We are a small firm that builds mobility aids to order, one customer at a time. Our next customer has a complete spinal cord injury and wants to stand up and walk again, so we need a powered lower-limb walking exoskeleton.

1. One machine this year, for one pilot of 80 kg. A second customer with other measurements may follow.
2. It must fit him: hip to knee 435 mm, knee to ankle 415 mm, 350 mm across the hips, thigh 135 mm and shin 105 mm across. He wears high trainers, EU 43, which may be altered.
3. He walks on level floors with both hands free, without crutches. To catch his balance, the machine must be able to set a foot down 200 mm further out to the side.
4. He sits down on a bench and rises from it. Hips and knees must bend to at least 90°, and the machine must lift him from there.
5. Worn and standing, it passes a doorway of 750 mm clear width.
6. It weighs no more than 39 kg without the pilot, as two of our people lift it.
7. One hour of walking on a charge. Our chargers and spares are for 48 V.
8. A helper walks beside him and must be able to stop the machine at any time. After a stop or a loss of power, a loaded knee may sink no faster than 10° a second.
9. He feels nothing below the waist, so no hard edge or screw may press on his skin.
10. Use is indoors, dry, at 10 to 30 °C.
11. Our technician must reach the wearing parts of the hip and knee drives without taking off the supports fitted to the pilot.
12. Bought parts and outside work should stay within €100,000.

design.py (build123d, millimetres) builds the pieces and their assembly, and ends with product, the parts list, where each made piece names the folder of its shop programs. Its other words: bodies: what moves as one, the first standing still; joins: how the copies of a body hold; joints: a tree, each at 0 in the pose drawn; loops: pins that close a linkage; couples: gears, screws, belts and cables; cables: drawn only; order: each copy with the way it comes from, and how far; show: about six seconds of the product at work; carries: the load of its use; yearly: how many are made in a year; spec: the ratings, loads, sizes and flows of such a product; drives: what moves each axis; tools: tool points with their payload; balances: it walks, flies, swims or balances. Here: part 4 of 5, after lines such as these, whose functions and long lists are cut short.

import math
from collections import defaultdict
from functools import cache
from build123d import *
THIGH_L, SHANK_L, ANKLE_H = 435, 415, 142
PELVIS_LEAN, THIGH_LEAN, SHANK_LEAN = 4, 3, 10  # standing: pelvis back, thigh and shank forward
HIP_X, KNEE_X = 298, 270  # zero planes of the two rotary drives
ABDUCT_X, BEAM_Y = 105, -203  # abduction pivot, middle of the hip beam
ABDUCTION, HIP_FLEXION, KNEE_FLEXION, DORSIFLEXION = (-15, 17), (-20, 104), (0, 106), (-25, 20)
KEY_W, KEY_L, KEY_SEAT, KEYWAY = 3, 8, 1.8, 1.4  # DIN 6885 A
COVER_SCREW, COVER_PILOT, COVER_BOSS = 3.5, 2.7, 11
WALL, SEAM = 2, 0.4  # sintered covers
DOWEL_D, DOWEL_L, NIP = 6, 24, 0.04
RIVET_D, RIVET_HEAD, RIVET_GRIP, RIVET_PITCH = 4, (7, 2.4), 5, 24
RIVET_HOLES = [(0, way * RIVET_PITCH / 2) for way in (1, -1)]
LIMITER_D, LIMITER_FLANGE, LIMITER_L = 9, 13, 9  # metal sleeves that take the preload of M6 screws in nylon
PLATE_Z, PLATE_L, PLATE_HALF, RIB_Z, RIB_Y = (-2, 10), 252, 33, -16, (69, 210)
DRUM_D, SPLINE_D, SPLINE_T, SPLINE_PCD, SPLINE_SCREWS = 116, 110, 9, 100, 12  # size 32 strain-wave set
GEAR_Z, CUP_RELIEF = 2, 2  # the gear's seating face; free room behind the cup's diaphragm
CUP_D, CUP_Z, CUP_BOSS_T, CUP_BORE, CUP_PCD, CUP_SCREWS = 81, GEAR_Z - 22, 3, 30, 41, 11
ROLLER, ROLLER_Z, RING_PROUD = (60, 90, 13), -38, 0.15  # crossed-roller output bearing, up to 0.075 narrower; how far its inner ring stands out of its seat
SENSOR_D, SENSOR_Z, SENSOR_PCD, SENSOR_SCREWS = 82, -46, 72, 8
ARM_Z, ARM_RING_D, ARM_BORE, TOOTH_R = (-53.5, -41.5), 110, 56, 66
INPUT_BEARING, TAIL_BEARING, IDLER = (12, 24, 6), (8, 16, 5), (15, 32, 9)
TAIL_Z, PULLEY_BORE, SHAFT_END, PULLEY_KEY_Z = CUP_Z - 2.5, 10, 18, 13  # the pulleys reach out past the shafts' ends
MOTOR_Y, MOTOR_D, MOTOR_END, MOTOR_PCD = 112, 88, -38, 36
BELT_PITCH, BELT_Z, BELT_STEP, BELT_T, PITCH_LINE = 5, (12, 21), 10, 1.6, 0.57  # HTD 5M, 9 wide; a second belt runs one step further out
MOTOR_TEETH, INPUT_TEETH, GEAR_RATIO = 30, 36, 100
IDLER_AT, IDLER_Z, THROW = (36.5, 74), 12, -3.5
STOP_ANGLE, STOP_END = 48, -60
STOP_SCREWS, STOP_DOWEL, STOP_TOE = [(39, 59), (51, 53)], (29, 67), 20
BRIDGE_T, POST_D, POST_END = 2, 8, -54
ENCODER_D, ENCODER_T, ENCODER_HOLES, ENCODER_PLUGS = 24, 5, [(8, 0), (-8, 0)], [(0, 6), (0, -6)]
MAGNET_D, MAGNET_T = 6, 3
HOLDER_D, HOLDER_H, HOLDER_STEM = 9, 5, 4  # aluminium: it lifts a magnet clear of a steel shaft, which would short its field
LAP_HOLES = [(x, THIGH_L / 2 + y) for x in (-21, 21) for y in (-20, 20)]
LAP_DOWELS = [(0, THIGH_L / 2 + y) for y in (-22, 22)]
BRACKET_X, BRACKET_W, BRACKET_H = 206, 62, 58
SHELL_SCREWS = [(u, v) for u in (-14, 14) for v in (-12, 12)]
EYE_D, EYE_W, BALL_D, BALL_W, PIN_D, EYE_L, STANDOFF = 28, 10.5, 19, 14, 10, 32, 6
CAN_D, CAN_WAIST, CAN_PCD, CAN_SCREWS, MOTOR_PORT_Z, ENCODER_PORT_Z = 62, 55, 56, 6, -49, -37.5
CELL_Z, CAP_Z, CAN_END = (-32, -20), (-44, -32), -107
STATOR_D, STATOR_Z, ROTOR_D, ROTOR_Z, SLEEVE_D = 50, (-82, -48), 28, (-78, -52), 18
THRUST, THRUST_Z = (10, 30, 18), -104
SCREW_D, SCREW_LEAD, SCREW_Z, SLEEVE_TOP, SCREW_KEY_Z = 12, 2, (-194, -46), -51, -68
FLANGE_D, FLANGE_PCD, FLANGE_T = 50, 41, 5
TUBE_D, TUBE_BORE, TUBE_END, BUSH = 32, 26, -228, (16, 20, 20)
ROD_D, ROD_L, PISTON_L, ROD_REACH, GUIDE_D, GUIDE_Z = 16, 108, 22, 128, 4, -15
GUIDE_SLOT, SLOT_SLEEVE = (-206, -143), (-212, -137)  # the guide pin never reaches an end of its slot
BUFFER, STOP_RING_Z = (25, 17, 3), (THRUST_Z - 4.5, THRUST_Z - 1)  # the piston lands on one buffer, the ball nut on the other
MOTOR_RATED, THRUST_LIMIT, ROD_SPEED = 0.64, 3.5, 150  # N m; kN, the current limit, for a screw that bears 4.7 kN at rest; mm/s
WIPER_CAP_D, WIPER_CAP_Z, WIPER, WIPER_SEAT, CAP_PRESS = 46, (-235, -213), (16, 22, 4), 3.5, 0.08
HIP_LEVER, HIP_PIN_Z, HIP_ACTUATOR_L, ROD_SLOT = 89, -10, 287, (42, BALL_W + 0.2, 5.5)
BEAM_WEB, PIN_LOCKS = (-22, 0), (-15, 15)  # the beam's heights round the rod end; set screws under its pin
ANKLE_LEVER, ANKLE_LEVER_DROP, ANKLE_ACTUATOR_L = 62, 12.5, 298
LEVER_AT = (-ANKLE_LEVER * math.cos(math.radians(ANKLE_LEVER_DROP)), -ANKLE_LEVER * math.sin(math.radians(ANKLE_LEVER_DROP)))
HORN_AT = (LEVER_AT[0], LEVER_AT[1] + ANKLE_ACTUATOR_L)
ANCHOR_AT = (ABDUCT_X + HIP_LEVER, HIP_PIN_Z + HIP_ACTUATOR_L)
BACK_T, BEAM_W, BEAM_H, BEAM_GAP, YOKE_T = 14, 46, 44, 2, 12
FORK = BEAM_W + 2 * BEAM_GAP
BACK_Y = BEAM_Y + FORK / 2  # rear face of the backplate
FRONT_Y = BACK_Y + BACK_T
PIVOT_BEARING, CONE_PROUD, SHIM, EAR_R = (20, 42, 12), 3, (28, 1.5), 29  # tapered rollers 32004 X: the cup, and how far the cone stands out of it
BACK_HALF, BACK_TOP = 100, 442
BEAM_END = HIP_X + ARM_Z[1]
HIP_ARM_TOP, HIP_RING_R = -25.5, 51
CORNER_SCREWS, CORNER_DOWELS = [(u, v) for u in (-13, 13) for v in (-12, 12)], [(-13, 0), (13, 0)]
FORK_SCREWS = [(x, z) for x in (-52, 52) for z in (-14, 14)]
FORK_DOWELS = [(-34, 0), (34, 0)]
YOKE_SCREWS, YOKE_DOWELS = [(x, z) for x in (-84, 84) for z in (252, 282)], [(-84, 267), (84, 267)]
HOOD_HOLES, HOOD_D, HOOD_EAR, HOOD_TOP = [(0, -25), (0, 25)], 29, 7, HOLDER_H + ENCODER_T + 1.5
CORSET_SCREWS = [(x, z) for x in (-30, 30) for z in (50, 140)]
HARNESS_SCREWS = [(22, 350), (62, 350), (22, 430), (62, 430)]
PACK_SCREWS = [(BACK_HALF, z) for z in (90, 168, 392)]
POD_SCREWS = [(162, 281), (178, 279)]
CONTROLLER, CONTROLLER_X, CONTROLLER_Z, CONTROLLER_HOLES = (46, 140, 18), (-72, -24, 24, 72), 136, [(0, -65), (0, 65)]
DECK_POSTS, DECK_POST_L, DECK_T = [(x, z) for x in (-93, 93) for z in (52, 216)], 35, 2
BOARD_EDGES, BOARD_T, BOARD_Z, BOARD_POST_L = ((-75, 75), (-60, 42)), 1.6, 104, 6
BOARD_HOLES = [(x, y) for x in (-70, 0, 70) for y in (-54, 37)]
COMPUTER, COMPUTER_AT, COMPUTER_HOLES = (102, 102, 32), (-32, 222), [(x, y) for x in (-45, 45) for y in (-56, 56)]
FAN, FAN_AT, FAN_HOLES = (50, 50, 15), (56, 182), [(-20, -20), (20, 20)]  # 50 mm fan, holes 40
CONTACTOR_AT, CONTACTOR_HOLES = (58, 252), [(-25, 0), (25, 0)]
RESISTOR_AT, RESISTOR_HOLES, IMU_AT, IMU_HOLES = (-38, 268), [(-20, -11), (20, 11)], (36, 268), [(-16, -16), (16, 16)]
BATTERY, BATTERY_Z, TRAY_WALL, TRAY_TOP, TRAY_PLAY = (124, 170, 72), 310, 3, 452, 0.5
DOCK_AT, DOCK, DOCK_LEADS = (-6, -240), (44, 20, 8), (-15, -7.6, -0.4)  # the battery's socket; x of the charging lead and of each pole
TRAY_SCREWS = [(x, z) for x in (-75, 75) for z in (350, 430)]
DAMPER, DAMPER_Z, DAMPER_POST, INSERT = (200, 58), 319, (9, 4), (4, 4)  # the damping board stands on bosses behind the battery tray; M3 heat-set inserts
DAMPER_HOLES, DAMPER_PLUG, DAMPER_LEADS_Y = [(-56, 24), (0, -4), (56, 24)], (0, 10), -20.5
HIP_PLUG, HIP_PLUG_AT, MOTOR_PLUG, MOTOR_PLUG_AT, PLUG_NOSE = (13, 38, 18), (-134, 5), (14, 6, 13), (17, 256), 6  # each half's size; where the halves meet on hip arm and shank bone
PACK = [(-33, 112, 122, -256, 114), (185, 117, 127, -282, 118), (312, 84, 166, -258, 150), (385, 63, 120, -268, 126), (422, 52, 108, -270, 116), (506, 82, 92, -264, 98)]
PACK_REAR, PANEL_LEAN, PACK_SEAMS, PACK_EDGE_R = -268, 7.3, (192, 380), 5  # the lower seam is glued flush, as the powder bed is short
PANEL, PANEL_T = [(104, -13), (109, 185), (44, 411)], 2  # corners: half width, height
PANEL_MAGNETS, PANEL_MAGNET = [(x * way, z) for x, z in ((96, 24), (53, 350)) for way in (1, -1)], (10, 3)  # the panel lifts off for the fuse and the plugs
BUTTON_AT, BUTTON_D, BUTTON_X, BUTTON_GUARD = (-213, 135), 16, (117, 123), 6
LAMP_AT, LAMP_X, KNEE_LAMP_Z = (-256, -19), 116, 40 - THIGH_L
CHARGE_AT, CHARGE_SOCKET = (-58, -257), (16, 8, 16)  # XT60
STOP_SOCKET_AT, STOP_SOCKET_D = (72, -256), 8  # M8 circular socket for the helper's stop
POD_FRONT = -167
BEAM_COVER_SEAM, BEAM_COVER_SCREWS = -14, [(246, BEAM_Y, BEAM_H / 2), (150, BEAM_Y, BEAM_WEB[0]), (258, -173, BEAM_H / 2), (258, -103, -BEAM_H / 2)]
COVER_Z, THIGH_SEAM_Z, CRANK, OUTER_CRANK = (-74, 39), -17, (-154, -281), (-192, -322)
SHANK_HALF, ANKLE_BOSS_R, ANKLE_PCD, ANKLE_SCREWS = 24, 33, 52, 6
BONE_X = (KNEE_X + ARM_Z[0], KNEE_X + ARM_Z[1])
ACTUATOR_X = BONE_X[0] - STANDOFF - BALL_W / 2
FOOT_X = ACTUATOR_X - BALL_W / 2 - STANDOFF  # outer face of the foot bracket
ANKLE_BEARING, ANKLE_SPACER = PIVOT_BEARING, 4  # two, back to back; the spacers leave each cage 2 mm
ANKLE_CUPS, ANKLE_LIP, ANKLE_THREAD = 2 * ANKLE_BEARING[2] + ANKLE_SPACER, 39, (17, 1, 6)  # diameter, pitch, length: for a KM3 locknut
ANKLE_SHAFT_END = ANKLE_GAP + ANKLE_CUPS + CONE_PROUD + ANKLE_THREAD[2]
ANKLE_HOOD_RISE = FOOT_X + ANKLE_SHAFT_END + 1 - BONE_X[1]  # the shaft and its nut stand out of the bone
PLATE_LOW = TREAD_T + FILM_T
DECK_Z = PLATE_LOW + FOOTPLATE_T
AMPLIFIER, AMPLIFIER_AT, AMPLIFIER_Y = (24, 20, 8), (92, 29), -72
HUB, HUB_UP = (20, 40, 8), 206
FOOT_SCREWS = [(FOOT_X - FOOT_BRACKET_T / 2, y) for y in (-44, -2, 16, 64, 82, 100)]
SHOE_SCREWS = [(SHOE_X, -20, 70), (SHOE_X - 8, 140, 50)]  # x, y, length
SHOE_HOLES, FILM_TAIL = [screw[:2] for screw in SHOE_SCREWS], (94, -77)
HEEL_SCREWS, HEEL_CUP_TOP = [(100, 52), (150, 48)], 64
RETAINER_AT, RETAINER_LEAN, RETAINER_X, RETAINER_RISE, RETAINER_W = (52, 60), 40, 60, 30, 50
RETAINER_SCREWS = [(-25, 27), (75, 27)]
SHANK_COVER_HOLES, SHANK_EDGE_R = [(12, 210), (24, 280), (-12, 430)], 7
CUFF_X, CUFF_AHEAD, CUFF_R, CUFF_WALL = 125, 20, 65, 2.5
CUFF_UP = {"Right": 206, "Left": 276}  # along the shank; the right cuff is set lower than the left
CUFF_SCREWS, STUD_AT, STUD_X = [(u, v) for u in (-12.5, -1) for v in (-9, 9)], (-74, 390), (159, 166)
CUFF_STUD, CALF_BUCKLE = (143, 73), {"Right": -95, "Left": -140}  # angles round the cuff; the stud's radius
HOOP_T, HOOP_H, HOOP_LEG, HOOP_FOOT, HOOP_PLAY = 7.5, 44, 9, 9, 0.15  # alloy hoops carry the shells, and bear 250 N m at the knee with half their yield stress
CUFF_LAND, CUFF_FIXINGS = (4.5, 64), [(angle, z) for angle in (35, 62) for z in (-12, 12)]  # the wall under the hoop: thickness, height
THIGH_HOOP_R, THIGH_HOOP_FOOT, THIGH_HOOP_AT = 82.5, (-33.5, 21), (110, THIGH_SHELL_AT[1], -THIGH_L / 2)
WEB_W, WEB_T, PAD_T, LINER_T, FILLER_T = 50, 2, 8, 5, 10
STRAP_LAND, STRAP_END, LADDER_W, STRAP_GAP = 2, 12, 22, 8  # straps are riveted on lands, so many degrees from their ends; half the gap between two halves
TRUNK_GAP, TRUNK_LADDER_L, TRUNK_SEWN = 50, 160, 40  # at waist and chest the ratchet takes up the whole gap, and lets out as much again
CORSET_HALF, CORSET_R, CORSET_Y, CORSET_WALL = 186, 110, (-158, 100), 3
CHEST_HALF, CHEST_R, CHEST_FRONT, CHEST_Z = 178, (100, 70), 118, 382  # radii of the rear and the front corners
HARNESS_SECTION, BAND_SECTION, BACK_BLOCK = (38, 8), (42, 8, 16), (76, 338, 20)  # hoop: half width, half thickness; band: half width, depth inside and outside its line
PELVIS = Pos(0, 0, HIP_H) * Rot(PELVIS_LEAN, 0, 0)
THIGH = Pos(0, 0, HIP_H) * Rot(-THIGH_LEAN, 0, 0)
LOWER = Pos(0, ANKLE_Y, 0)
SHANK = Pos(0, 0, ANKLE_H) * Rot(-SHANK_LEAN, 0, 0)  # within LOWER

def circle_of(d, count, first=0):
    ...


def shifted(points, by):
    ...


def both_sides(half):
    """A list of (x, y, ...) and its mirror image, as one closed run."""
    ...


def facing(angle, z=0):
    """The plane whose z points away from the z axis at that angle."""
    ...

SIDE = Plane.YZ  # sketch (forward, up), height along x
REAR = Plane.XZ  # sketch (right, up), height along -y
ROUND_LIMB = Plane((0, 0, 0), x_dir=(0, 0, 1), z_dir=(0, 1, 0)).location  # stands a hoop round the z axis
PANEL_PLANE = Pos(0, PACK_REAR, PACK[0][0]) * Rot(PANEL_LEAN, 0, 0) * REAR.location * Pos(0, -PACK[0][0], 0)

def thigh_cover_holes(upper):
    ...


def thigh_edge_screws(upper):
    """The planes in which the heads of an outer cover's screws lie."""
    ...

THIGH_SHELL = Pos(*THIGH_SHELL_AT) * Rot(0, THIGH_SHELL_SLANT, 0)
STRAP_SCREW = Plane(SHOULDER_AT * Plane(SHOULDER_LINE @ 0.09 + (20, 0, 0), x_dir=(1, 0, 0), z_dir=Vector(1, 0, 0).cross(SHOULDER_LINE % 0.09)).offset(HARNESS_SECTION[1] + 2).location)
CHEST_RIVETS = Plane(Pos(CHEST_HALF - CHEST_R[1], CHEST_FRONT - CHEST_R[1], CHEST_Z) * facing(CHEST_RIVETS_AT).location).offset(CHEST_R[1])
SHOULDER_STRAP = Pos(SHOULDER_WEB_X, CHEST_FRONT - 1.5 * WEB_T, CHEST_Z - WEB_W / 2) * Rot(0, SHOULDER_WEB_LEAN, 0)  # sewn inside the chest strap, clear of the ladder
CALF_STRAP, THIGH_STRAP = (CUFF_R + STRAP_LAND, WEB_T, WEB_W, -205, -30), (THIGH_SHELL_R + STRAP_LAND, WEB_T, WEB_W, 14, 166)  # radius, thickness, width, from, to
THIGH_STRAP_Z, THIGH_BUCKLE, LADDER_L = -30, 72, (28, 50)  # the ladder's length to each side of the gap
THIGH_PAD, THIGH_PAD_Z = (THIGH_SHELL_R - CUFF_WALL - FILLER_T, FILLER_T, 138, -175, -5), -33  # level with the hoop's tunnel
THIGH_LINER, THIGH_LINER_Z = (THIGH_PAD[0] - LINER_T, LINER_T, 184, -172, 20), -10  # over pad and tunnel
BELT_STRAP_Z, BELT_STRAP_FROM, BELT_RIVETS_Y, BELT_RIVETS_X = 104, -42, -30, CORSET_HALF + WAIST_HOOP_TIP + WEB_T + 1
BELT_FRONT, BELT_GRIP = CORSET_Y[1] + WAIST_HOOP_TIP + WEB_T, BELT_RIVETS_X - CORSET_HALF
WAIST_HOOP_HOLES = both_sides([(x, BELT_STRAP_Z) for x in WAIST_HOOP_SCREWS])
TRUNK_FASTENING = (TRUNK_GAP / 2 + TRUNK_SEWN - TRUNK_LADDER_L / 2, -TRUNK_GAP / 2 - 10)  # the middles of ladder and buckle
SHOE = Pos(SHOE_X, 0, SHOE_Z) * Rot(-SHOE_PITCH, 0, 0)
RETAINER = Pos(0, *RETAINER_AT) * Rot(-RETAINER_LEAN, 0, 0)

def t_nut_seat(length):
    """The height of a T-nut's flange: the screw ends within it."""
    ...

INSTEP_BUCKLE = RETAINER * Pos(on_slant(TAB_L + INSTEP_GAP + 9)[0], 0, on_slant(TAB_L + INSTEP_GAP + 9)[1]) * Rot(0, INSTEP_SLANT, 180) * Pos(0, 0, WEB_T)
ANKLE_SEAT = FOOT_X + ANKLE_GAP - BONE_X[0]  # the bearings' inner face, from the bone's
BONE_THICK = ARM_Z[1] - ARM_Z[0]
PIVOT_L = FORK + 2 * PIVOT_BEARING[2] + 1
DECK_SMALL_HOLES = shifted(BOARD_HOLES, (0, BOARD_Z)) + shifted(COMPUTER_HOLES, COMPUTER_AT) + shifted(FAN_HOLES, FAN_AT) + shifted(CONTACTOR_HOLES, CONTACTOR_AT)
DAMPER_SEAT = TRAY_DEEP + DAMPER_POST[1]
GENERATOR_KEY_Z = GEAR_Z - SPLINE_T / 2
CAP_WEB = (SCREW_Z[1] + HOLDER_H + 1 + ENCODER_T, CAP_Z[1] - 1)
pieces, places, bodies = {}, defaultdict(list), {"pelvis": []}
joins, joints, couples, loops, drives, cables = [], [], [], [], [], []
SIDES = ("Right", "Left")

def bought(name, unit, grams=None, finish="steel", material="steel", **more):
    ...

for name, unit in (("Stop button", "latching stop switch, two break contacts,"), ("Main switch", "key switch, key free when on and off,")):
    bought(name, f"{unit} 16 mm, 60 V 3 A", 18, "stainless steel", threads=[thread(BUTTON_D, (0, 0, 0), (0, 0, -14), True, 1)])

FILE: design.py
bought("Buckle", "ratchet buckle for webbing up to 50 mm", 22, "black plastic", "PA6")
for name, length, grams in (("Calf ladder", 80, 4), ("Thigh ladder", 80, 4), ("Instep ladder", 105, 5), ("Ladder", TRUNK_LADDER_L, 8)):
    bought(name, f"toothed ladder strap 22 x {length} for a ratchet buckle", grams, "black plastic", "PA6")
for side in SIDES:
    bought(f"{side} shoe sole", f"{side.lower()} high trainer, EU 43", 300, "#f1f1ee plastic", "rubber")
    bought(f"{side} shoe upper", f"{side.lower()} high trainer, EU 43", 200, "#121214 plastic", "leather")
    bought(f"{side} pressure sole", f"{side.lower()} pressure-sensing sole film, 8 points, trimmed to size", 45, "black plastic", "PET")
BEARINGS = {"Output bearing": (ROLLER, "crossed roller bearing CRBH 6013, sealed", 330), "Input bearing": (INPUT_BEARING, "BEARING 6901", 0), "Tail bearing": (TAIL_BEARING, "BEARING 688", 0),
            "Idler": (IDLER, "BEARING 6002", 0), "Pivot bearing": (PIVOT_BEARING, "tapered roller bearing 32004 X", 98), "Thrust bearing": (THRUST, "angular contact bearing pair 7200 DB", 64),
            "Ankle bearing": (ANKLE_BEARING, "tapered roller bearing 32004 X", 98)}  # the tapered ones are greased and closed by sheet sealing rings, which aren't drawn
for name, (size, unit, grams) in BEARINGS.items():
    bought(f"{name} inner", unit, grams * 0.4)
    bought(f"{name} outer", unit, grams * 0.6)
FASTENERS = {"Cap screw": "ISO4762 M", "Button screw": "ISO7380 M", "Sunk screw": "ISO10642 M", "Set screw": "ISO4026 M", "Tapping screw": "TAPPING ", "Dowel": "ISO2338 "}

# ======== Putting it together

HERE, OVER = Location(), Rot(0, 180, 0)
UP, DOWN, OUT, IN, AHEAD, BEHIND = (0, 0, 1), (0, 0, -1), (1, 0, 0), (-1, 0, 0), (0, 1, 0), (0, -1, 0)


def flipped(v):
    return Vector(-v.X, v.Y, v.Z)


def twin(at):
    """The place on the left leg that answers to this one on the right."""
    plane = Plane(at)
    return Plane(flipped(plane.origin), x_dir=-flipped(plane.x_dir), z_dir=flipped(plane.z_dir)).location


def numbers(v):
    return [round(c, 5) for c in v]


def at_each(points, z, turn=HERE, plane=Plane.XY):
    return [plane.location * Pos(x, y, z) * turn for x, y in points]


class Kit:
    """What is built as one on the bench: its copies, in the order in which they go in. Places are given as for the right leg."""

    def __init__(self, name, frame, body, side="Right"):
        self.name, self.frame, self.body, self.side, self.steps = name, frame, body, side, []
        self.hand = HERE if side == "Right" else OVER  # a strip that serves both legs is turned over for the left one

    def place(self, at=HERE):
        return self.frame * at if self.side == "Right" else twin(self.frame * at)

    def point(self, *xyz):
        return numbers(self.place(Pos(*xyz)).position)

    def way(self, along):
        v = (self.frame * Pos(*along)).position - self.frame.position
        return numbers((v if self.side == "Right" else flipped(v)).normalized())

    def copy(self, piece, at=HERE, body=None):
        piece = piece.replace("*", self.side)
        places[piece].append(self.place(at))
        name = f"{piece}-{len(places[piece])}"
        bodies.setdefault(body or self.body, []).append(name)
        return name

    def step(self, names, way=UP, travel=60, **more):
        moves = {"path": [numbers(Vector(self.way(w)) * t) for w, t in zip(way, travel)]} if isinstance(way, list) else {"from": self.way(way), "travel": travel}
        self.steps.append({"put": names, **(more if more or not self.steps else moves)})

    def put(self, piece, at=HERE, way=UP, travel=60, body=None, held=None, **more):
        names = [self.copy(piece, place, body) for place in (at if isinstance(at, list) else [at])]
        self.step(names, way, travel, **more)
        if held:
            joins.extend([name, *held] for name in names)
        return names[0]

    def fasten(self, kind, d, length, spots, body=None, held=None, sunk=15):
        piece = f"{kind} {FASTENERS[kind].partition(' ')[2]}{d}x{length}"
        bought(piece, f"{FASTENERS[kind]}{d}x{length}")
        return self.put(piece, spots, tuple(Plane(spots[0]).z_dir), length + sunk, body, held)

    def bearing(self, name, at, inner, outer, way=UP, travel=60):
        rings = [self.copy(f"{name} inner", at, inner), self.copy(f"{name} outer", at, outer)]
        self.step(rings, way, travel)
        return rings

    def aside(self, name, body=None):
        return Kit(f"{self.name} {name}", self.frame, body or self.body, self.side)

    def take(self, other, way, travel):
        self.steps.append({"group": other.name, "steps": other.steps})
        first = len(self.steps) == 1
        self.steps.append({"put": ["@" + other.name], **({} if first else {"from": self.way(way), "travel": travel})})


def joint(name, kit, on, moves, at=(0, 0, 0), axis=UP, kind="hinge", **more):
    joints.append({"name": name, "type": kind, "on": on, "moves": moves, "at": kit.point(*at), "axis": kit.way(axis), **more})


def end_screw(kit, at, z, length, body):
    kit.put("Wide washer", at * Pos(0, 0, z), body=body)
    kit.fasten("Button screw", 4, length, [at * Pos(0, 0, z + 1)], body)


def magnet_post(kit, at, seat, body):
    post = kit.put("Magnet post", at, DOWN, 30, body, (seat, "glue"))
    kit.put("Magnet", at * Pos(0, 0, POST_END), DOWN, 20, body, (post, "glue"))


def magnet_holder(kit, at, shaft, body):
    way = tuple(Plane(at).z_dir)
    holder = kit.put("Magnet holder", at, way, 20, body, (shaft, "glue"))
    kit.put("Magnet", at * Pos(0, 0, HOLDER_H - MAGNET_T), way, 20, body, (holder, "glue"))


def actuator_pin(kit, at, lug, body, travel=40):
    kit.put("Actuator pin", at, tuple(-Plane(at).z_dir), travel, body, (lug, "press"))


def close_pin(kit, at, body):
    top = at * Pos(0, 0, STANDOFF + BALL_W)
    kit.put("Pin washer", top, tuple(Plane(at).z_dir), 20, body)
    kit.fasten("Button screw", 5, 10, [top * Pos(0, 0, 1.2)], body)


def rod_end(kit, at, body, ball_body, way):
    end = Kit(f"{body} rod end", kit.frame * at, body)
    end.step([end.copy("Rod end eye"), end.copy("Rod end ball", body=ball_body)])
    end.put("Rod locknut", Pos(0, 0, CELL_Z[1]), DOWN, 25)
    kit.take(end, way, 30)


def on_key(d, z):
    return Pos(d / 2 - KEY_SEAT, 0, z) * SIDE.location


def rotary_drive(name, frame, thigh, output, sense):
    """Motor, two belts and strain-wave gear on one half of the thigh bone. sense: turns of the output about the drive's z for one of the joint."""
    kit, fast, motor, idlers = Kit(f"{name} drive", frame, thigh), f"{name} input", f"{name} motor", (f"{name} idler", f"{name} second idler")
    beside, tensioner = Pos(0, MOTOR_Y, 0), Pos(*IDLER_AT)
    kit.put("Bearing housing")
    kit.bearing("Output bearing", Pos(0, 0, ROLLER_Z), output, thigh)
    hub = kit.put("Output hub", body=output)
    kit.put("Bearing spacer")
    tail = kit.bearing("Tail bearing", Pos(0, 0, TAIL_Z), fast, output)
    cup = kit.put("Flexspline", body=output)
    kit.put("Clamp ring", Pos(0, 0, CUP_Z + CUP_BOSS_T), body=output)
    kit.put("Torque sensor", way=DOWN, body=output)
    kit.fasten("Cap screw", 6, 35, at_each(circle_of(CUP_PCD, CUP_SCREWS), SENSOR_Z + 1, OVER), output)
    magnet_post(kit, HERE, hub, output)
    spindle = kit.aside("input shaft", fast)
    shaft = spindle.put("Input shaft")
    spindle.put("Key", on_key(INPUT_BEARING[0], GENERATOR_KEY_Z), OUT, 20)
    generator = spindle.put("Wave generator")
    kit.put("Circular spline")
    kit.take(spindle, UP, 60)  # the wave generator goes in last
    plate = kit.aside("bone")
    bone = plate.put("Thigh bone")
    main = plate.bearing("Input bearing", Pos(0, 0, GEAR_Z), fast, thigh, DOWN)
    plate.fasten("Dowel", DOWEL_D, DOWEL_L, at_each(both_sides([STOP_DOWEL]), PLATE_Z[1] - DOWEL_L), held=(bone, "press"))
    kit.take(plate, UP, 60)
    kit.fasten("Cap screw", 4, 25, at_each(circle_of(SPLINE_PCD, SPLINE_SCREWS, 15), PLATE_Z[1] - 4.5))
    for piece in ("Stop block", "Mirrored stop block"):
        kit.put(piece, way=DOWN, travel=80)
    kit.fasten("Cap screw", 6, 20, at_each(both_sides(STOP_SCREWS), PLATE_Z[1] - 6.5))
    engine = [kit.copy("Joint motor stator", beside), kit.copy("Joint motor rotor", beside, motor)]
    kit.step(engine, DOWN, 70)
    kit.fasten("Cap screw", 4, 16, at_each(shifted(circle_of(MOTOR_PCD, 4, 45), (0, MOTOR_Y)), PLATE_Z[1] - 4.5))
    magnet_post(kit, beside, engine[1], motor)
    wheels = []
    for piece, at, body in (("Input pulley", HERE, fast), ("Motor pulley", beside, motor)):
        kit.put("Key", at * on_key(PULLEY_BORE, PULLEY_KEY_Z), [OUT, UP], [2.5, 20], body)
        wheels.append(kit.put(piece, at, body=body))
        end_screw(kit, at, SHAFT_END + 0.5, 10, body)
    belts = [kit.put("Belt", Pos(0, 0, k * BELT_STEP), in_place="wound") for k in (0, 1)]  # endless: they are laid slack over both pulleys before the idlers go on
    bush = kit.put("Tensioner", tensioner)
    rollers = [kit.bearing("Idler", tensioner * Pos(0, 0, IDLER_Z + k * BELT_STEP), thigh, body) for k, body in enumerate(idlers)]
    end_screw(kit, tensioner * Pos(0, THROW, 0), IDLER_Z + IDLER[2] + BELT_STEP, 30, thigh)
    joins.extend([[tail[0], shaft, "press"], [main[0], shaft, "press"], *([roller[0], bush, "press"] for roller in rollers)])
    for body, at in ((fast, (0, 0, 0)), (motor, (0, MOTOR_Y, 0)), *((body, (*IDLER_AT, IDLER_Z + k * BELT_STEP)) for k, body in enumerate(idlers))):
        joint(body, kit, thigh, body, at)
    couples.extend([{"follows": fast, "drive": name, "ratio": -GEAR_RATIO * sense, "between": [generator, cup], "unit": True},
                    {"follows": motor, "drive": fast, "between": wheels[::-1], "belt": belts[0]},
                    *({"follows": body, "drive": fast, "between": [roller[1], wheels[0]], "belt": belt, "crossed": True} for body, roller, belt in zip(idlers, rollers, belts))])
    drives.append({"joint": name, "by": engine, "rated": 96, "peak": 250, "speed": 175, "brake": False})  # the gear's rating, and the current limit, between its repeated and its momentary peak; 120:1 at 70% gives 302 N m from the motor's 3.6
    return kit


def close_drive(kit, frame, output, thigh):
    """After the arm: its screws, and the bridge with both encoders."""
    bench = Kit(kit.name, frame, thigh)
    bench.steps = kit.steps
    bench.fasten("Cap screw", 5, 14, at_each(circle_of(SENSOR_PCD, SENSOR_SCREWS), ARM_Z[0], OVER), output)
    spots = [(0, 0), (0, MOTOR_Y)]
    bridge = Kit(f"{output} {thigh} encoder bridge", frame, thigh)
    bridge.put("Encoder bridge", Pos(0, 0, STOP_END - BRIDGE_T))
    bridge.put("Encoder", at_each(spots, STOP_END))
    bridge.fasten("Cap screw", 2.5, 6, at_each([hole for spot in spots for hole in shifted(ENCODER_HOLES, spot)], STOP_END - BRIDGE_T, OVER))
    bench.take(bridge, DOWN, 40)
    bench.fasten("Button screw", 4, 10, at_each(both_sides(STOP_SCREWS), STOP_END - BRIDGE_T, OVER))


def actuator(name, frame, parent, child, length, lever, travel):
    """A frameless motor in line with a ball screw, pinned at both ends."""
    case, ram, screw = f"{name} actuator", f"{name} rod", f"{name} screw"
    kit, rod_top = Kit(case, frame, case), Pos(0, 0, ROD_REACH - length)
    can = kit.put("Motor can")
    kit.put("Motor grommet", at_each([(0, MOTOR_PORT_Z)], -CAN_D / 2, OVER, SIDE), IN, 15, held=(can, "press"))
    stator = kit.put("Actuator stator", held=(can, "glue"))
    kit.bearing("Thrust bearing", Pos(0, 0, THRUST_Z), screw, case, DOWN)
    kit.put("Buffer", Pos(0, 0, STOP_RING_Z[0] - BUFFER[2]), DOWN, 20, held=(kit.put("Stop ring", way=DOWN, travel=20), "glue"))
    spindle = kit.aside("spindle", screw)
    thread_pair = [spindle.copy("Ball screw"), spindle.copy("Ball nut", rod_top, ram)]
    spindle.step(thread_pair)
    kit.take(spindle, DOWN, 80)
    kit.put("Key", on_key(THRUST[0], SCREW_KEY_Z), [OUT, UP], [2.5, 40], screw)
    armature = kit.aside("rotor", screw)
    sleeve = armature.put("Rotor sleeve")
    rotor = armature.put("Actuator rotor", Pos(0, 0, ROTOR_Z[0]), held=(sleeve, "glue"))
    kit.take(armature, UP, 60)
    kit.put("Screw locknut", Pos(0, 0, SLEEVE_TOP), body=screw)
    magnet_holder(kit, Pos(0, 0, SCREW_Z[1]), thread_pair[0], screw)
    rod = kit.put("Actuator rod", rod_top, DOWN, 80, ram)
    barrel = kit.aside("tube")
    guide = barrel.put("Actuator tube")
    barrel.put("Rod bush", Pos(0, 0, TUBE_END), DOWN, 40, held=(guide, "press"))
    barrel.put("Buffer", Pos(0, 0, TUBE_END + BUSH[2]), UP, 120, held=(guide, "glue"))
    kit.take(barrel, DOWN, 190)
    kit.fasten("Dowel", GUIDE_D, 8, [rod_top * Pos(7.5, 0, GUIDE_Z - 2) * SIDE.location], ram, (rod, "press"))
    kit.fasten("Cap screw", 4, 12, at_each(circle_of(FLANGE_PCD, 4, 45), CAN_END - FLANGE_T, OVER))
    kit.put("Slot sleeve", Pos(0, 0, SLOT_SLEEVE[0]), DOWN, 150, held=(guide, "press"))
    nose = kit.aside("nose")
    joins.append([nose.put("Wiper cap"), guide, "press"])
    nose.put("Rod wiper", Pos(0, 0, TUBE_END - WIPER_SEAT))
    kit.take(nose, DOWN, 80)
    rod_end(kit, Pos(0, 0, -length) * OVER, ram, child, DOWN)
    head = kit.aside("head")
    cap = head.put("Encoder cap")
    head.put("Encoder grommet", at_each([(0, ENCODER_PORT_Z)], -CAN_D / 2, OVER, SIDE), IN, 15, held=(cap, "press"))
    head.put("Encoder", Pos(0, 0, CAP_WEB[0] - ENCODER_T), DOWN)
    head.fasten("Button screw", 2.5, 6, at_each(ENCODER_HOLES, CAP_WEB[1]))
    kit.take(head, UP, 30)
    kit.put("Load cell")
    kit.fasten("Cap screw", 3, 30, at_each(circle_of(CAN_PCD, CAN_SCREWS, 30), CELL_Z[1]))
    rod_end(kit, HERE, case, parent, UP)
    joint(case, kit, parent, case, axis=AHEAD, range=[-4, 4])
    joint(ram, kit, case, ram, (0, 0, TUBE_END), DOWN, "slide", range=[round(t, 1) for t in travel])
    joint(screw, kit, case, screw, (0, 0, THRUST_Z))
    loops.append({"between": [ram, child], "at": kit.point(0, 0, -length), "axis": kit.way(AHEAD)})
    couples.append({"follows": screw, "drive": ram, "ratio": 360 / SCREW_LEAD, "between": thread_pair, "unit": True})
    thrust, arm = MOTOR_RATED * math.tau * 0.9 / SCREW_LEAD, 0.92 * lever  # kN at 90% efficiency; the lever at its shortest
    drives.append({"joint": name, "by": [stator, rotor], "rated": round(thrust * arm), "peak": round(THRUST_LIMIT * arm), "speed": round(math.degrees(ROD_SPEED / lever)), "brake": False})
    return kit


def encoder_hood(kit, at, way, body, piece="Encoder hood", rise=0):
    hood = Kit(f"{kit.name} hood", kit.frame * at, body, kit.side)
    hood.put(piece)
    hood.put("Encoder", Pos(0, 0, rise + HOLDER_H), DOWN)
    hood.fasten("Button screw", 2.5, 6, at_each(ENCODER_HOLES, rise + HOOD_TOP))
    kit.take(hood, way, 30)
    kit.fasten("Cap screw", 3, 16, [at * spot for spot in at_each(HOOD_HOLES, HOOD_EAR)], body)


def foot(side, body):
    kit, bracket_at = Kit(body, LOWER, body, side), Pos(FOOT_X, 0, ANKLE_H) * SIDE.location
    plate = kit.put("* footplate")
    bracket = kit.put("* foot bracket", bracket_at)
    kit.fasten("Sunk screw", 5, 20, at_each(FOOT_SCREWS, PLATE_LOW, OVER))
    kit.put("Ankle shaft", bracket_at, IN, 70, held=(bracket, "press"))
    actuator_pin(kit, bracket_at * Pos(*LEVER_AT), bracket, body)
    bed = kit.put("* shoe bed", way=IN, travel=150)
    kit.put("Encoder grommet", Pos(*FILM_TAIL, DECK_Z), [UP, BEHIND], [12, 20], held=(plate, "press"))  # for the film's tail
    kit.put("Sole amplifier", Pos(AMPLIFIER_AT[0], AMPLIFIER_Y, AMPLIFIER_AT[1]) * REAR.location, BEHIND, 30, held=(bed, "glue"))
    kit.put("* heel cup", way=BEHIND)
    kit.fasten("Tapping screw", COVER_SCREW, 13, at_each(HEEL_SCREWS, 87, plane=REAR))
    kit.step([kit.copy("* shoe sole"), kit.copy("* shoe upper")], (-0.4, 0, 1), 220)
    for x, y, length in SHOE_SCREWS:
        kit.put("T-nut", Pos(x, y, t_nut_seat(length)), [UP, tuple(-Plane(SHOE).y_dir), UP], [20, max(y, 5), 130])  # in through the shoe's collar
        kit.fasten("Sunk screw", 5, length, at_each([(x, y)], PLATE_LOW, OVER))
    film = kit.put("* pressure sole", way=DOWN, travel=20, held=(plate, "glue"))
    kit.put("* tread", way=DOWN, travel=20, held=(film, "glue"))
    band = kit.put("* retainer", RETAINER, in_place="wound")
    kit.fasten("Tapping screw", COVER_SCREW, 13, at_each(RETAINER_SCREWS, RETAINER_X - WEB_T, OVER, SIDE))
    across = RETAINER * Rot(0, 0, -90)
    tab = kit.put("Retainer tab", across, OUT, 20)
    kit.fasten("Button screw", 6, 12, at_each([RETAINER_AT], FOOT_X + WEB_T, plane=SIDE))
    buckled(kit, "Instep ladder", across, INSTEP_BUCKLE, (tab, band))
    kit.put("Shim ring", bracket_at, OUT)
    kit.put("Pin spacer", bracket_at * Pos(*LEVER_AT), OUT, 30)
    return kit


def riveted(kit, plane, strap, piece="Strap rivet"):
    """Two rivets through a strap's end, each on a washer; the plane lies on the washers."""
    out = tuple(plane.z_dir)
    kit.put("Wide washer", at_each(RIVET_HOLES, -1, plane=plane), out, 10)
    kit.put(piece, at_each(RIVET_HOLES, 0, plane=plane), out, 15, held=(strap, "stake"))


def buckled(kit, ladder, ladder_at, buckle_at, halves):
    """The ladder is sewn to one half of a strap and the buckle to the other."""
    kit.put(ladder, ladder_at, tuple(Plane(buckle_at).z_dir), 20, held=(halves[0], "sew"))
    kit.put("Buckle", buckle_at, tuple(Plane(buckle_at).z_dir), 20, held=(halves[1], "sew"))


def strapped(kit, piece, ladder, at, strip, buckle_angle):
    r, thick, width, start, end = strip
    middle = (start + end) / 2
    turned_over = Rot(0, 0, middle) * Rot(180, 0, 0) * Rot(0, 0, -middle)
    halves = [kit.put(piece, at * turn * (HERE if "*" in piece else kit.hand), in_place="wound") for turn in (HERE, turned_over)]
    for angle, half in zip((start + STRAP_END, end - STRAP_END), halves):
        riveted(kit, Plane(at * facing(angle).offset(r + thick + 1).location), half)
    way = 1 if buckle_angle > middle else -1
    buckled(kit, ladder, at * Rot(0, 0, middle) * Rot(90 - 90 * way, 0, 0) * kit.hand, at * facing(buckle_angle).offset(r + thick).location, halves[::way])


def connector(kit, name, at, seat, body):
    """The socket is fixed to its link, and the plug is pushed into it."""
    fixed = kit.put(f"{name} socket", at, tuple(Plane(at).z_dir), 20, body, (seat, "glue"))
    kit.put(f"{name} plug", at, tuple(Plane(at).z_dir), 2 * PLUG_NOSE, body, (fixed, "press"))


def leg(side):
    hip, thigh, shank, sole = (f"{side.lower()} {link}" for link in ("hip beam", "thigh", "shank", "foot"))
    names = [f"{side.lower()} {axis}" for axis in ("abduction", "hip", "knee", "ankle")]
    sign = 1 if side == "Right" else -1
    pelvis, upper, lower = Kit("", PELVIS, hip, side), Kit(f"{side.lower()} leg", THIGH, thigh, side), Kit(f"{side.lower()} lower leg", LOWER, shank, side)
    stand = (0, -PELVIS_LEAN - THIGH_LEAN, SHANK_LEAN - THIGH_LEAN, SHANK_LEAN)
    ranges = [[end - now for end in span] for span, now in zip((ABDUCTION, HIP_FLEXION, KNEE_FLEXION, DORSIFLEXION), stand)]
    for name, kit, on, moves, at, axis, span in zip(names, (pelvis, upper, upper, lower), ("pelvis", hip, thigh, shank), (hip, thigh, shank, sole),
                                                    ((ABDUCT_X, BEAM_Y, 0), (HIP_X + ROLLER_Z, 0, 0), (KNEE_X + ROLLER_Z, 0, -THIGH_L), (ACTUATOR_X, 0, ANKLE_H)),
                                                    ((0, -sign, 0), (sign, 0, 0), (-sign, 0, 0), (sign, 0, 0)), ranges):
        joint(name, kit, on, moves, at, axis, range=span)
    joints[-4]["after"] = {f"{SIDES[sign > 0].lower()} abduction": -ABDUCTION[0]}  # no lock: the other leg must only be out of the way when this one swings in

    bone_at = Pos(BONE_X[0], 0, ANKLE_H) * SIDE.location
    anchor, crank = bone_at * Pos(*HORN_AT) * OVER, Pos(FOOT_X, 0, ANKLE_H) * SIDE.location * Pos(*LEVER_AT)
    lower.take(foot(side, sole), UP, 0)
    frame = Pos(lower.point(ACTUATOR_X, HORN_AT[0], HORN_AT[1] + ANKLE_H)) * Rot(0, 0, -90)
    lower.take(actuator(names[3], frame, shank, sole, ANKLE_ACTUATOR_L, ANKLE_LEVER, (-38, 11)), OUT, 80)
    close_pin(lower, crank, sole)
    shin = lower.aside("bone")
    shin.put("Ankle housing", bone_at)
    between = bone_at * Pos(0, 0, ANKLE_SEAT + ANKLE_BEARING[2])
    shin.bearing("Ankle bearing", between * OVER, sole, shank, OUT)
    shin.put("Cup spacer", between, OUT, 20)
    shin.put("Cone spacer", between, OUT, 20, sole)
    shin.bearing("Ankle bearing", between * Pos(0, 0, ANKLE_SPACER), sole, shank, OUT)
    bone = shin.put("* shank bone", bone_at, OUT)
    shin.put("Sensor hub", SHANK * Pos(BONE_X[1], 0, HUB_UP) * SIDE.location, OUT, 20, held=(bone, "glue"))
    connector(shin, "Motor", SHANK * Pos(BONE_X[1] + MOTOR_PLUG[1] / 2, *MOTOR_PLUG_AT) * Rot(0, 0, 90) * OVER, bone, shank)  # the plug comes away with the actuator
    shin.fasten("Cap screw", 5, 35, [bone_at * spot for spot in at_each(circle_of(ANKLE_PCD, ANKLE_SCREWS), BONE_THICK)])
    actuator_pin(shin, anchor, bone, shank)
    shin.put("Pin spacer", anchor, IN, 30)
    lower.take(shin, OUT, 70)
    close_pin(lower, anchor, shank)
    lower.put("Ankle locknut", bone_at * Pos(0, 0, ANKLE_SEAT + ANKLE_CUPS + CONE_PROUD), OUT, body=sole)
    magnet_holder(lower, Pos(FOOT_X + ANKLE_SHAFT_END, 0, ANKLE_H) * SIDE.location, f"Ankle shaft-{len(places['Ankle shaft'])}", sole)
    encoder_hood(lower, bone_at * Pos(0, 0, BONE_THICK), OUT, shank, "Ankle hood", ANKLE_HOOD_RISE)

    hip_at, knee_at = upper.place(Pos(HIP_X, 0, 0) * SIDE.location * Rot(0, 0, 180)), upper.place(Pos(KNEE_X, 0, -THIGH_L) * SIDE.location)
    lap, dowels = ([(x, -y) for x, y in spots] for spots in (LAP_HOLES, LAP_DOWELS))
    upper.take(rotary_drive(names[1], hip_at, thigh, hip, -sign), UP, 0)
    spacer = upper.put("Bone spacer", Pos(KNEE_X + PLATE_Z[1], 0, -THIGH_L / 2) * SIDE.location, IN)
    upper.take(rotary_drive(names[2], knee_at, thigh, shank, -sign), IN, 120)
    upper.fasten("Dowel", 5, 40, at_each(dowels, KNEE_X + PLATE_Z[0], plane=SIDE), held=(spacer, "press"))
    upper.put("Thigh bracket", Pos(BRACKET_X, 0, -THIGH_L / 2) * Rot(0, 0, -90), IN, 80)
    upper.fasten("Sunk screw", 8, 50, at_each(lap, HIP_X + PLATE_Z[1], plane=SIDE))
    upper.take(lower, IN, 160)
    close_drive(upper, knee_at, shank, thigh)
    arm = upper.put("* hip arm", THIGH.inverse() * PELVIS * Pos(HIP_X, 0, 0) * SIDE.location, IN, 70, hip)
    connector(upper, "Hip", THIGH.inverse() * PELVIS * Pos(HIP_X + ARM_Z[0] - HIP_PLUG[0] / 2, *HIP_PLUG_AT) * REAR.location, arm, hip)
    close_drive(upper, hip_at, hip, thigh)

    for part, plate in (("upper", HIP_X), ("lower", KNEE_X)):
        inner = upper.aside(f"{part} inner cover")
        cover = inner.put(f"* thigh cover {part} inner")
        if part == "lower":
            inner.put("Lamp", at_each([(0, KNEE_LAMP_Z)], KNEE_X + COVER_Z[0] + WALL + 1, OVER, SIDE), OUT, 20, held=(cover, "glue"))
        upper.take(inner, IN, 110)
        upper.fasten("Cap screw", 4, 12, at_each(thigh_cover_holes(part == "upper"), plate + RIB_Z - 3, OVER, SIDE), sunk=50)
    seat = upper.aside("thigh shell")
    shell = seat.put("* thigh shell")
    seat.put("Thigh hoop", Pos(*THIGH_HOOP_AT) * ROUND_LIMB, held=(shell, "glue"), turn={"at": seat.point(*THIGH_HOOP_AT), "axis": seat.way(UP), "angle": 75 * sign}, path=[numbers(Vector(seat.way(OUT)) * 90)])
    pad = seat.put("Thigh pad", THIGH_SHELL * Pos(0, 0, THIGH_PAD_Z), tuple(-Plane(THIGH_SHELL).z_dir), 200, held=(shell, "glue"))
    strapped(seat, "Thigh strap", "Thigh ladder", THIGH_SHELL * Pos(0, 0, THIGH_STRAP_Z), THIGH_STRAP, THIGH_BUCKLE)
    liner = seat.put("Thigh liner", THIGH_SHELL * Pos(0, 0, THIGH_LINER_Z) * seat.hand, tuple(Plane(THIGH_SHELL).z_dir), 230, held=(pad, "glue"))
    upper.take(seat, IN, 60)
    upper.fasten("Cap screw", 6, 16, at_each(shifted(SHELL_SCREWS, (0, THIGH_HOOP_AT[2])), BRACKET_X - HOOP_FOOT, OVER, SIDE), sunk=22)
    upper.put("* thigh flap", THIGH_SHELL * Pos(0, 0, THIGH_LINER_Z), tuple(Plane(THIGH_SHELL).z_dir), 150, held=(liner, "sew"))
    for part in ("upper", "lower"):  # last on and first off
        outer = upper.put(f"* thigh cover {part} outer", HERE, [AHEAD, OUT], [4, 80])
        upper.fasten("Cap screw", 4, 10, [plane.location for plane in thigh_edge_screws(part == "upper")], sunk=25)
        upper.put(f"* thigh trim {part}", way=OUT, travel=20, held=(outer, "glue"))
        if part == "upper":
            upper.put("Hip cap", Pos(HIP_X + COVER_Z[1] - 1, 0, 0) * SIDE.location, OUT, 20, held=(outer, "glue"))

    calf = Kit(upper.name, LOWER, shank, side)
    calf.steps, cuff_at = upper.steps, SHANK * Pos(CUFF_X, CUFF_AHEAD, CUFF_UP[side])
    outer = calf.put("* shank cover outer", way=OUT, travel=90)
    inner = calf.aside("inner shank cover")
    inner.put("* shank cover inner")
    inner.put("Strap stud", at_each([STUD_AT], STUD_X[0], OVER, SIDE), IN, 20)
    inner.fasten("Button screw", 5, 12, at_each([STUD_AT], STUD_X[1], plane=SIDE))
    calf.take(inner, (-1, 0, 0), 110)
    calf.fasten("Tapping screw", COVER_SCREW, 25, at_each(SHANK_COVER_HOLES, BONE_X[0] - 3, OVER, SIDE))
    calf.put("* shank trim", way=OUT, travel=30, held=(outer, "glue"))
    calf.put("Shin hoop", cuff_at * ROUND_LIMB, IN, 50)
    calf.fasten("Cap screw", 6, 20, [cuff_at * spot for spot in at_each(shifted(CUFF_SCREWS, (-CUFF_AHEAD, 0)), BONE_X[0] - CUFF_X - HOOP_FOOT, OVER, SIDE)], sunk=28)
    guard = calf.aside("shin cuff")
    cuff = guard.put("* shin cuff", cuff_at)
    stud = cuff_at * facing(CUFF_STUD[0]).offset(CUFF_STUD[1]).location
    guard.put("Strap stud", stud, tuple(Plane(stud).z_dir), 20)
    guard.fasten("Button screw", 5, 12, [stud * Pos(0, 0, -7) * OVER])
    strapped(guard, "* calf strap", "Calf ladder", cuff_at, CALF_STRAP, CALF_BUCKLE[side])
    calf.take(guard, IN, 50)
    for angle, z in CUFF_FIXINGS:
        calf.fasten("Sunk screw", 4, 10, [cuff_at * facing(angle, z).offset(CUFF_R - CUFF_LAND[0] + 0.2).location * OVER])
    calf.put("Shin pad", cuff_at * calf.hand, [tuple(-Plane(cuff_at).y_dir), tuple(-Plane(cuff_at).z_dir)], [10, 70], held=(cuff, "glue"))
    return upper


robot = Kit("robot", PELVIS, "pelvis")
BACK = Pos(0, BACK_Y, 0) * REAR.location
halves = {side: Kit(f"{side.lower()} hip", PELVIS, "pelvis", side) for side in SIDES}


def on_back(points, z, turn=HERE):
    return [BACK * spot for spot in at_each(points, z, turn)]


backplate = robot.put("Backplate", BACK)
for side, kit in halves.items():
    kit.steps, hip = robot.steps, f"{side.lower()} hip beam"
    pivot = Pos(ABDUCT_X, BACK_Y, 0) * REAR.location
    kit.bearing("Pivot bearing", pivot * Pos(0, 0, -PIVOT_BEARING[2]), hip, "pelvis", BEHIND)
    swing = kit.aside("beam", hip)
    beam = swing.put("Hip beam", Pos(ABDUCT_X, BEAM_Y, 0) * Rot(0, 0, -90))
    shaft = swing.put("Pivot shaft", pivot * Pos(0, 0, -PIVOT_BEARING[2]), BEHIND, 90, held=(beam, "press"))
    magnet_holder(swing, pivot * Pos(0, 0, PIVOT_L - PIVOT_BEARING[2]), shaft, hip)
    swing.put("Shim ring", pivot * Pos(0, 0, CONE_PROUD), AHEAD, 30)
    swing.fasten("Dowel", DOWEL_D, DOWEL_L, at_each(shifted(CORNER_DOWELS, (BEAM_Y, 0)), BEAM_END - 10, plane=SIDE), held=(beam, "press"))
    kit.take(swing, BEHIND, 60)
spacer = robot.put("Pivot spacer", BACK, BEHIND, 90)
fork = robot.aside("pivot bridge")
fork.put("Pivot bridge", BACK * Pos(0, 0, FORK))
for side, way in zip(SIDES, (1, -1)):
    fork.bearing("Pivot bearing", BACK * Pos(way * ABDUCT_X, 0, FORK + PIVOT_BEARING[2]) * OVER, f"{side.lower()} hip beam", "pelvis", AHEAD)
robot.take(fork, BEHIND, 40)
robot.fasten("Dowel", 10, 70, on_back(FORK_DOWELS, -10), held=(spacer, "press"))
robot.fasten("Cap screw", 8, 75, on_back(FORK_SCREWS, FORK + BACK_T))
for side, kit in halves.items():
    hip = f"{side.lower()} hip beam"
    encoder_hood(kit, Pos(ABDUCT_X, BACK_Y - FORK - BACK_T, 0) * REAR.location, BEHIND, "pelvis")
    frame = kit.place(Pos(ANCHOR_AT[0], BEAM_Y, ANCHOR_AT[1])) * Rot(0, 0, 180 * (side == "Left"))
    kit.take(actuator(f"{side.lower()} abduction", frame, "pelvis", hip, HIP_ACTUATOR_L, HIP_LEVER, (-27, 24)), UP, 300)
    kit.fasten("Dowel", PIN_D, 45, on_back([(ANCHOR_AT[0], HIP_PIN_Z)], BEAM_GAP + 0.5), hip)
    kit.fasten("Set screw", 5, 6, at_each([(ANCHOR_AT[0], BEAM_Y + y) for y in PIN_LOCKS], HIP_PIN_Z - PIN_D / 2 - 6, OVER), hip)
yoke = robot.put("Yoke", BACK, UP, 220)
robot.fasten("Dowel", DOWEL_D, DOWEL_L, on_back(YOKE_DOWELS, YOKE_T - DOWEL_L), held=(yoke, "press"))
robot.fasten("Cap screw", 8, 25, on_back(YOKE_SCREWS, YOKE_T))
for side, kit in halves.items():
    hip = f"{side.lower()} hip beam"
    anchor = BACK * Pos(*ANCHOR_AT, YOKE_T)
    kit.put("Pin spacer", anchor, UP, 40)
    actuator_pin(kit, anchor, yoke, "pelvis")
    close_pin(kit, anchor, "pelvis")
    kit.take(leg(side), OUT, 330)
    kit.fasten("Cap screw", 8, 30, at_each(shifted(CORNER_SCREWS, (BEAM_Y, 0)), HIP_X + HIP_ARM_TOP, plane=SIDE), hip)
    for part, way, path in (("top", 1, ([UP, OUT], [54, 170])), ("bottom", -1, ((0, -0.7, -1), 80))):
        kit.put(f"* beam cover {part}", HERE, *path, hip)
        kit.fasten("Button screw", 3, 8, [Pos(x, y, z + 3 * way) * (HERE if way > 0 else OVER) for x, y, z in BEAM_COVER_SCREWS if z * way > 0], hip)

for piece, spots, hole_spots, z in (("Motor controller", [(x, CONTROLLER_Z) for x in CONTROLLER_X], CONTROLLER_HOLES, 0), ("Brake resistor", [RESISTOR_AT], RESISTOR_HOLES, YOKE_T), ("Inertial sensor", [IMU_AT], IMU_HOLES, YOKE_T)):
    robot.put(piece, on_back(spots, z), BEHIND, 90)
    robot.fasten("Cap screw", 3, 10, on_back([hole for spot in spots for hole in shifted(hole_spots, spot)], z + 3))
robot.put("Deck post", on_back(DECK_POSTS, 0), BEHIND)
rack, DECK_TOP = robot.aside("electronics"), DECK_POST_L + DECK_T
deck = rack.put("Electronics deck", BACK * Pos(0, 0, DECK_POST_L))
rack.put("Board standoff", on_back(DECK_SMALL_HOLES[:len(BOARD_HOLES)], DECK_POST_L), AHEAD, 20, held=(deck, "press"))
rack.put("Clinch nut", on_back(DECK_SMALL_HOLES[len(BOARD_HOLES):], DECK_POST_L, OVER), AHEAD, 20, held=(deck, "press"))
for piece, spot, hole_spots, z, foot_t, length in (("Power board", (0, BOARD_Z), BOARD_HOLES, BOARD_POST_L, BOARD_T, 6), ("Computer", COMPUTER_AT, COMPUTER_HOLES, 0, 3, 8),
                                                   ("Fan", FAN_AT, FAN_HOLES, 0, FAN[2], 20), ("Contactor", CONTACTOR_AT, CONTACTOR_HOLES, 0, 3, 8)):
    rack.put(piece, on_back([spot], DECK_TOP + z), BEHIND)
    rack.fasten("Cap screw", 3, length, on_back(shifted(hole_spots, spot), DECK_TOP + z + foot_t))
robot.take(rack, BEHIND, 90)
robot.fasten("Cap screw", 4, 10, on_back(DECK_POSTS, DECK_TOP))
tray = robot.put("Battery tray", BACK, BEHIND, 100)
robot.put("Battery socket", Pos(*DOCK_AT, BATTERY_Z), UP, 160, held=(tray, "glue"))
robot.fasten("Cap screw", 4, 12, on_back(TRAY_SCREWS, 4))

robot.put("Board insert", on_back(shifted(DAMPER_HOLES, (0, DAMPER_Z)), DAMPER_SEAT), BEHIND, 15, held=(tray, "press"))
robot.put("Damping board", on_back([(0, DAMPER_Z)], DAMPER_SEAT), BEHIND)
robot.fasten("Cap screw", 3, 6, on_back(shifted(DAMPER_HOLES, (0, DAMPER_Z)), DAMPER_SEAT + BOARD_T))
robot.put("Battery", BACK * Pos(0, BATTERY_Z, TRAY_WALL + TRAY_PLAY), UP, 190)

pack, PANEL_OUT = robot.aside("backpack"), tuple(Plane(PANEL_PLANE).z_dir)
base = pack.put("Pack base")
middle = pack.put("Pack middle", held=(base, "glue"))
catches = [pack.put("Panel magnet", PANEL_PLANE * Pos(x, z, -PANEL_T - 2 * PANEL_MAGNET[1]), PANEL_OUT, 20, held=(base if z < PACK_SEAMS[0] else middle, "glue")) for x, z in PANEL_MAGNETS]
for switch, side in zip(("Stop button", "Main switch"), SIDES):
    flank = Kit(pack.name, PELVIS, "pelvis", side)
    flank.steps = pack.steps
    flank.put(switch, at_each([BUTTON_AT], BUTTON_X[1], plane=SIDE), OUT, 40)
    flank.put("Button nut", at_each([BUTTON_AT], BUTTON_X[0] - 3, plane=SIDE), IN, 30)
pack.put("Lamp", at_each([LAMP_AT], LAMP_X - 1, plane=SIDE), IN, 20, held=(base, "glue"))
pack.put("Charging socket", Pos(*CHARGE_AT, PACK[0][0] - 7), DOWN, 30, held=(base, "glue"))
pack.put("Stop socket", Pos(*STOP_SOCKET_AT, PACK[0][0]) * OVER, DOWN, 30)
pack.put("Socket nut", Pos(*STOP_SOCKET_AT, PACK[0][0] + WALL), UP, 15)
robot.take(pack, BEHIND, 180)  # its switches, lamp and stop socket are then plugged to the board through the lower window
lid = robot.put("Pack lid", way=(0, -0.13, 1), travel=150)
robot.put("Pack trim", way=BEHIND, travel=30, held=(lid, "glue"))
hatch = robot.aside("rear panel")
panel = hatch.put("Rear panel", PANEL_PLANE * Pos(0, 0, -PANEL_T))
for (x, z), catch in zip(PANEL_MAGNETS, catches):
    joins.append([hatch.put("Panel magnet", PANEL_PLANE * Pos(x, z, -PANEL_T - PANEL_MAGNET[1]), AHEAD, 20, held=(panel, "glue")), catch, "magnet"])
robot.take(hatch, PANEL_OUT, 30)
girdle, FRONT_FACE = robot.aside("corset"), REAR.location * OVER
corset = girdle.put("Corset")
for turn, way in ((HERE, 1), (OVER, -1)):
    girdle.put("Waist hoop", Pos(0, 0, BELT_STRAP_Z) * turn, (way, -1, 0), 30, held=(corset, "glue"))
belts = [girdle.put("Waist belt", Pos(0, 0, BELT_STRAP_Z) * turn, in_place="wound") for turn in (HERE, OVER)]
for angle, half in zip((0, 180), belts):
    riveted(girdle, Plane(Pos(0, BELT_RIVETS_Y, BELT_STRAP_Z) * facing(angle).offset(BELT_RIVETS_X).location), half, "Belt rivet")
buckled(girdle, "Ladder", *(Pos(x, BELT_FRONT, BELT_STRAP_Z) * FRONT_FACE for x in TRUNK_FASTENING), belts)
robot.take(girdle, AHEAD, 40)
robot.fasten("Sunk screw", 6, 20, at_each(CORSET_SCREWS, -CORSET_Y[0] - CORSET_WALL, OVER, REAR))
robot.fasten("Button screw", 4, 16, at_each(WAIST_HOOP_HOLES, -CORSET_Y[0], OVER, REAR))
robot.put("Corset pad", HERE, [AHEAD, UP], [8, 260], held=(corset, "glue"))
for side, kit in halves.items():
    kit.fasten("Button screw", 4, 16, at_each([(BACK_Y + BACK_T / 2, z) for x, z in PACK_SCREWS], BACK_HALF + 8, plane=SIDE), sunk=40)
    kit.put("* pod", way=OUT, travel=130)
    kit.fasten("Button screw", 4, 20, at_each(POD_SCREWS, -POD_FRONT, OVER, REAR))
    brace = kit.aside("harness")
    brace.put("* harness")
    brace.fasten("Tapping screw", COVER_SCREW, 13, [STRAP_SCREW.location])
    kit.take(brace, AHEAD, 60)
    kit.put("Compression limiter", at_each(HARNESS_SCREWS, -FRONT_Y - LIMITER_L, OVER, REAR), AHEAD, 25)
    kit.fasten("Cap screw", 6, 20, at_each(HARNESS_SCREWS, -FRONT_Y - LIMITER_L - 1, OVER, REAR), sunk=22)
joins.append([robot.put("Back pad", Pos(0, FRONT_Y + BACK_BLOCK[2], 0) * FRONT_FACE, AHEAD, 30, held=("Right harness-1", "glue")), "Left harness-1", "glue"])
chest = [robot.put("Chest strap", Pos(0, 0, CHEST_Z) * turn, in_place="threaded") for turn in (HERE, OVER)]
for (side, kit), turn, half in zip(halves.items(), (HERE, OVER), chest):
    kit.put("Harness rivet", at_each(RIVET_HOLES, RIVET_GRIP, plane=CHEST_RIVETS), tuple(CHEST_RIVETS.z_dir), 30)
    robot.put("Chest pad", Pos(0, 0, CHEST_Z) * turn, IN if side == "Right" else OUT, 30, held=(f"{side} harness-1", "glue"))
    joins.append([kit.put("Shoulder strap", SHOULDER_STRAP, in_place="threaded", held=(f"{side} harness-1", "glue")), half, "sew"])
buckled(robot, "Ladder", *(Pos(x, CHEST_FRONT + WEB_T / 2, CHEST_Z) * FRONT_FACE for x in TRUNK_FASTENING), chest)


# ======== Cables
# Rails. 48 V battery: pack with its protection board. A charger outside feeds the pack's own charging contacts through the socket below.
# 48 V drives: 40 A fuse on the power board, contactor, four controllers; 12 A walking, 25 A rising from a chair; the controllers' limits keep the sum to 40 A.
# 48 V logic, 1.3 A: its own 3 A time-lag fuse ahead of the main one, then a FET that the key switch ramps on in 14 ms, with 1 A of inrush: pack lamp, converter, the controllers' logic, stop circuit.
# Stop circuit, on its own 0.5 A fuse: the helper's hand-held mushroom stop, which plugs in under the backpack and is left out, and the latching button, each with one contact over the coils and one under them.
#   The computer reads both channels, and won't start unless both have opened and closed. Its gait loop pulses a 47 ms timer on the power board, which switches the precharge on.
#   When the controllers read 90% on their rail, an edge from the computer sets a latch that pulls the coils; it gives up after 1 s. A stop or a missed pulse clears the latch, and only a new edge sets it.
# Fall damping: the drives have no brakes. The contactor's coil, the controllers' enable inputs and twelve relay coils on the damping board hang on one pair. With that dead, by a stop, the key, a fuse or
#   the battery's own cut-out, the relays' break contacts short all eight motors, and need no power for it: a knee under 128 N m sinks 5 degrees a second, with 8 A in contacts of 16 A.
#   Each motor's damping lead (3 x 1 mm2 at hip and knee, 3 x 0.75 mm2 at the actuators) is crimped into that motor's plug at its controller, and soldered into the board.
# 12 V, 2.5 A: converter on the power board, ahead of the contactor, for computer and fan. 5 V, 0.5 A: from each controller's logic, for its sensors.
# Inner controller of each side: hip and knee motor (3 x 2.5 mm2 in PTFE; 13 A rated and 33 A at the limit, with 70% through belt and gear); the thigh bus, a BiSS-C chain through their
#   four encoders, the last of which lights the knee lamp from its status output; the hip's torque sensor. The left one also switches the brake resistor.
# Outer controller: abduction and ankle motor (3 x 1 mm2 in PTFE, 8 A rated, 15 A at the limit); abduction encoders and load cell; the shank bus to the sensor hub,
#   which reads the knee's torque sensor, the ankle's joint encoder and load cell and the sole amplifier, and passes the ankle motor's encoder through on cores of its own.
# Computer: fieldbus through all four controllers, the inertial sensor, and four 12 V signals of the stop circuit. The pilot's handset is a unit of its own, by radio, and is left out.
# The looms cross hip and knee beside the axis, between encoder bridge and inner cover, on the side that flexion slackens. The controllers are plugged before the deck goes on,
# and the free bend under their plugs gives the 20 mm that adduction takes.
# A leg's six looms part at the connector on its hip arm; below the knee the motor lead parts at its own connector, and the bus at the sensor hub.
# Ties hold each loom on both sides of a joint, and the leads' other ends have plugs too; neither is drawn

def cable(d, *stretches, side="Right", finish="black rubber"):
    """A cable along corner points, given as (frame, body, points). Where the body changes, the first corner is the one that flexes."""
    corners = [(Vector(Kit("", frame, body, side).point(*p)), body) for frame, body, points in stretches for p in points]
    runs = [b[0] - a[0] for a, b in zip(corners, corners[1:])]
    need = [0, *(3 * d * math.tan(math.radians(a.get_angle(b)) / 2) + 0.5 for a, b in zip(runs, runs[1:])), 0]
    spare = [min(runs[k - 1].length / (need[k - 1] + need[k]), runs[k].length / (need[k] + need[k + 1]), 16) for k in range(1, len(runs))]
    marks = [(*corners[0], runs[0])]
    for k, ((here, body), share) in enumerate(zip(corners[1:], spare), 1):
        reach = need[k] * share
        marks += [(here - runs[k - 1].normalized() * reach, corners[k - 1][1], runs[k - 1]), (here + runs[k].normalized() * reach, body, runs[k])]
    marks.append((*corners[-1], runs[-1]))
    kept = [mark for mark, after in zip(marks, [*marks[1:], None]) if not after or (after[0] - mark[0]).length > 0.5]
    cables.append({"d": d, "finish": finish, "through": [[body, [round(c, 2) for c in at], [round(c, 3) for c in way.normalized()]] for at, body, way in kept]})


POLES = ((1, "#b3231b plastic"), (-1, "black rubber"))
PLUG_Y, PLUG_LOW, PLUG_HIGH = BACK_Y - 13, CONTROLLER_Z - CONTROLLER[1] / 2 + 10, CONTROLLER_Z + CONTROLLER[1] / 2 - 10
BOARD_Y = BACK_Y - DECK_TOP - BOARD_POST_L - BOARD_T
LANE_Z, CHANNEL_Y, CHANNEL_X = 36, BEAM_Y + BEAM_W / 2 + 7.5, HIP_X + ARM_Z[0] - 7.5
HIP_LAYER, KNEE_LAYER, HIP_BOW = HIP_X - 68, KNEE_X - 68, 24  # between the encoder bridges and the inner covers
LOOMS = {  # diameter, plug x, lane y, where it dives into the beam cover, height there
    "shank bus": (4, 76, -182.5, 146, -8), "ankle": (5, 64, -188, 153, -2.5), "knee": (6, 39, -194.5, 161, 4),
    "hip": (6, 30, -201.5, 170, 11), "thigh bus": (2.5, 18, -207, 178, 16.5), "torque": (2.5, 12, -210.5, 185, 20)}
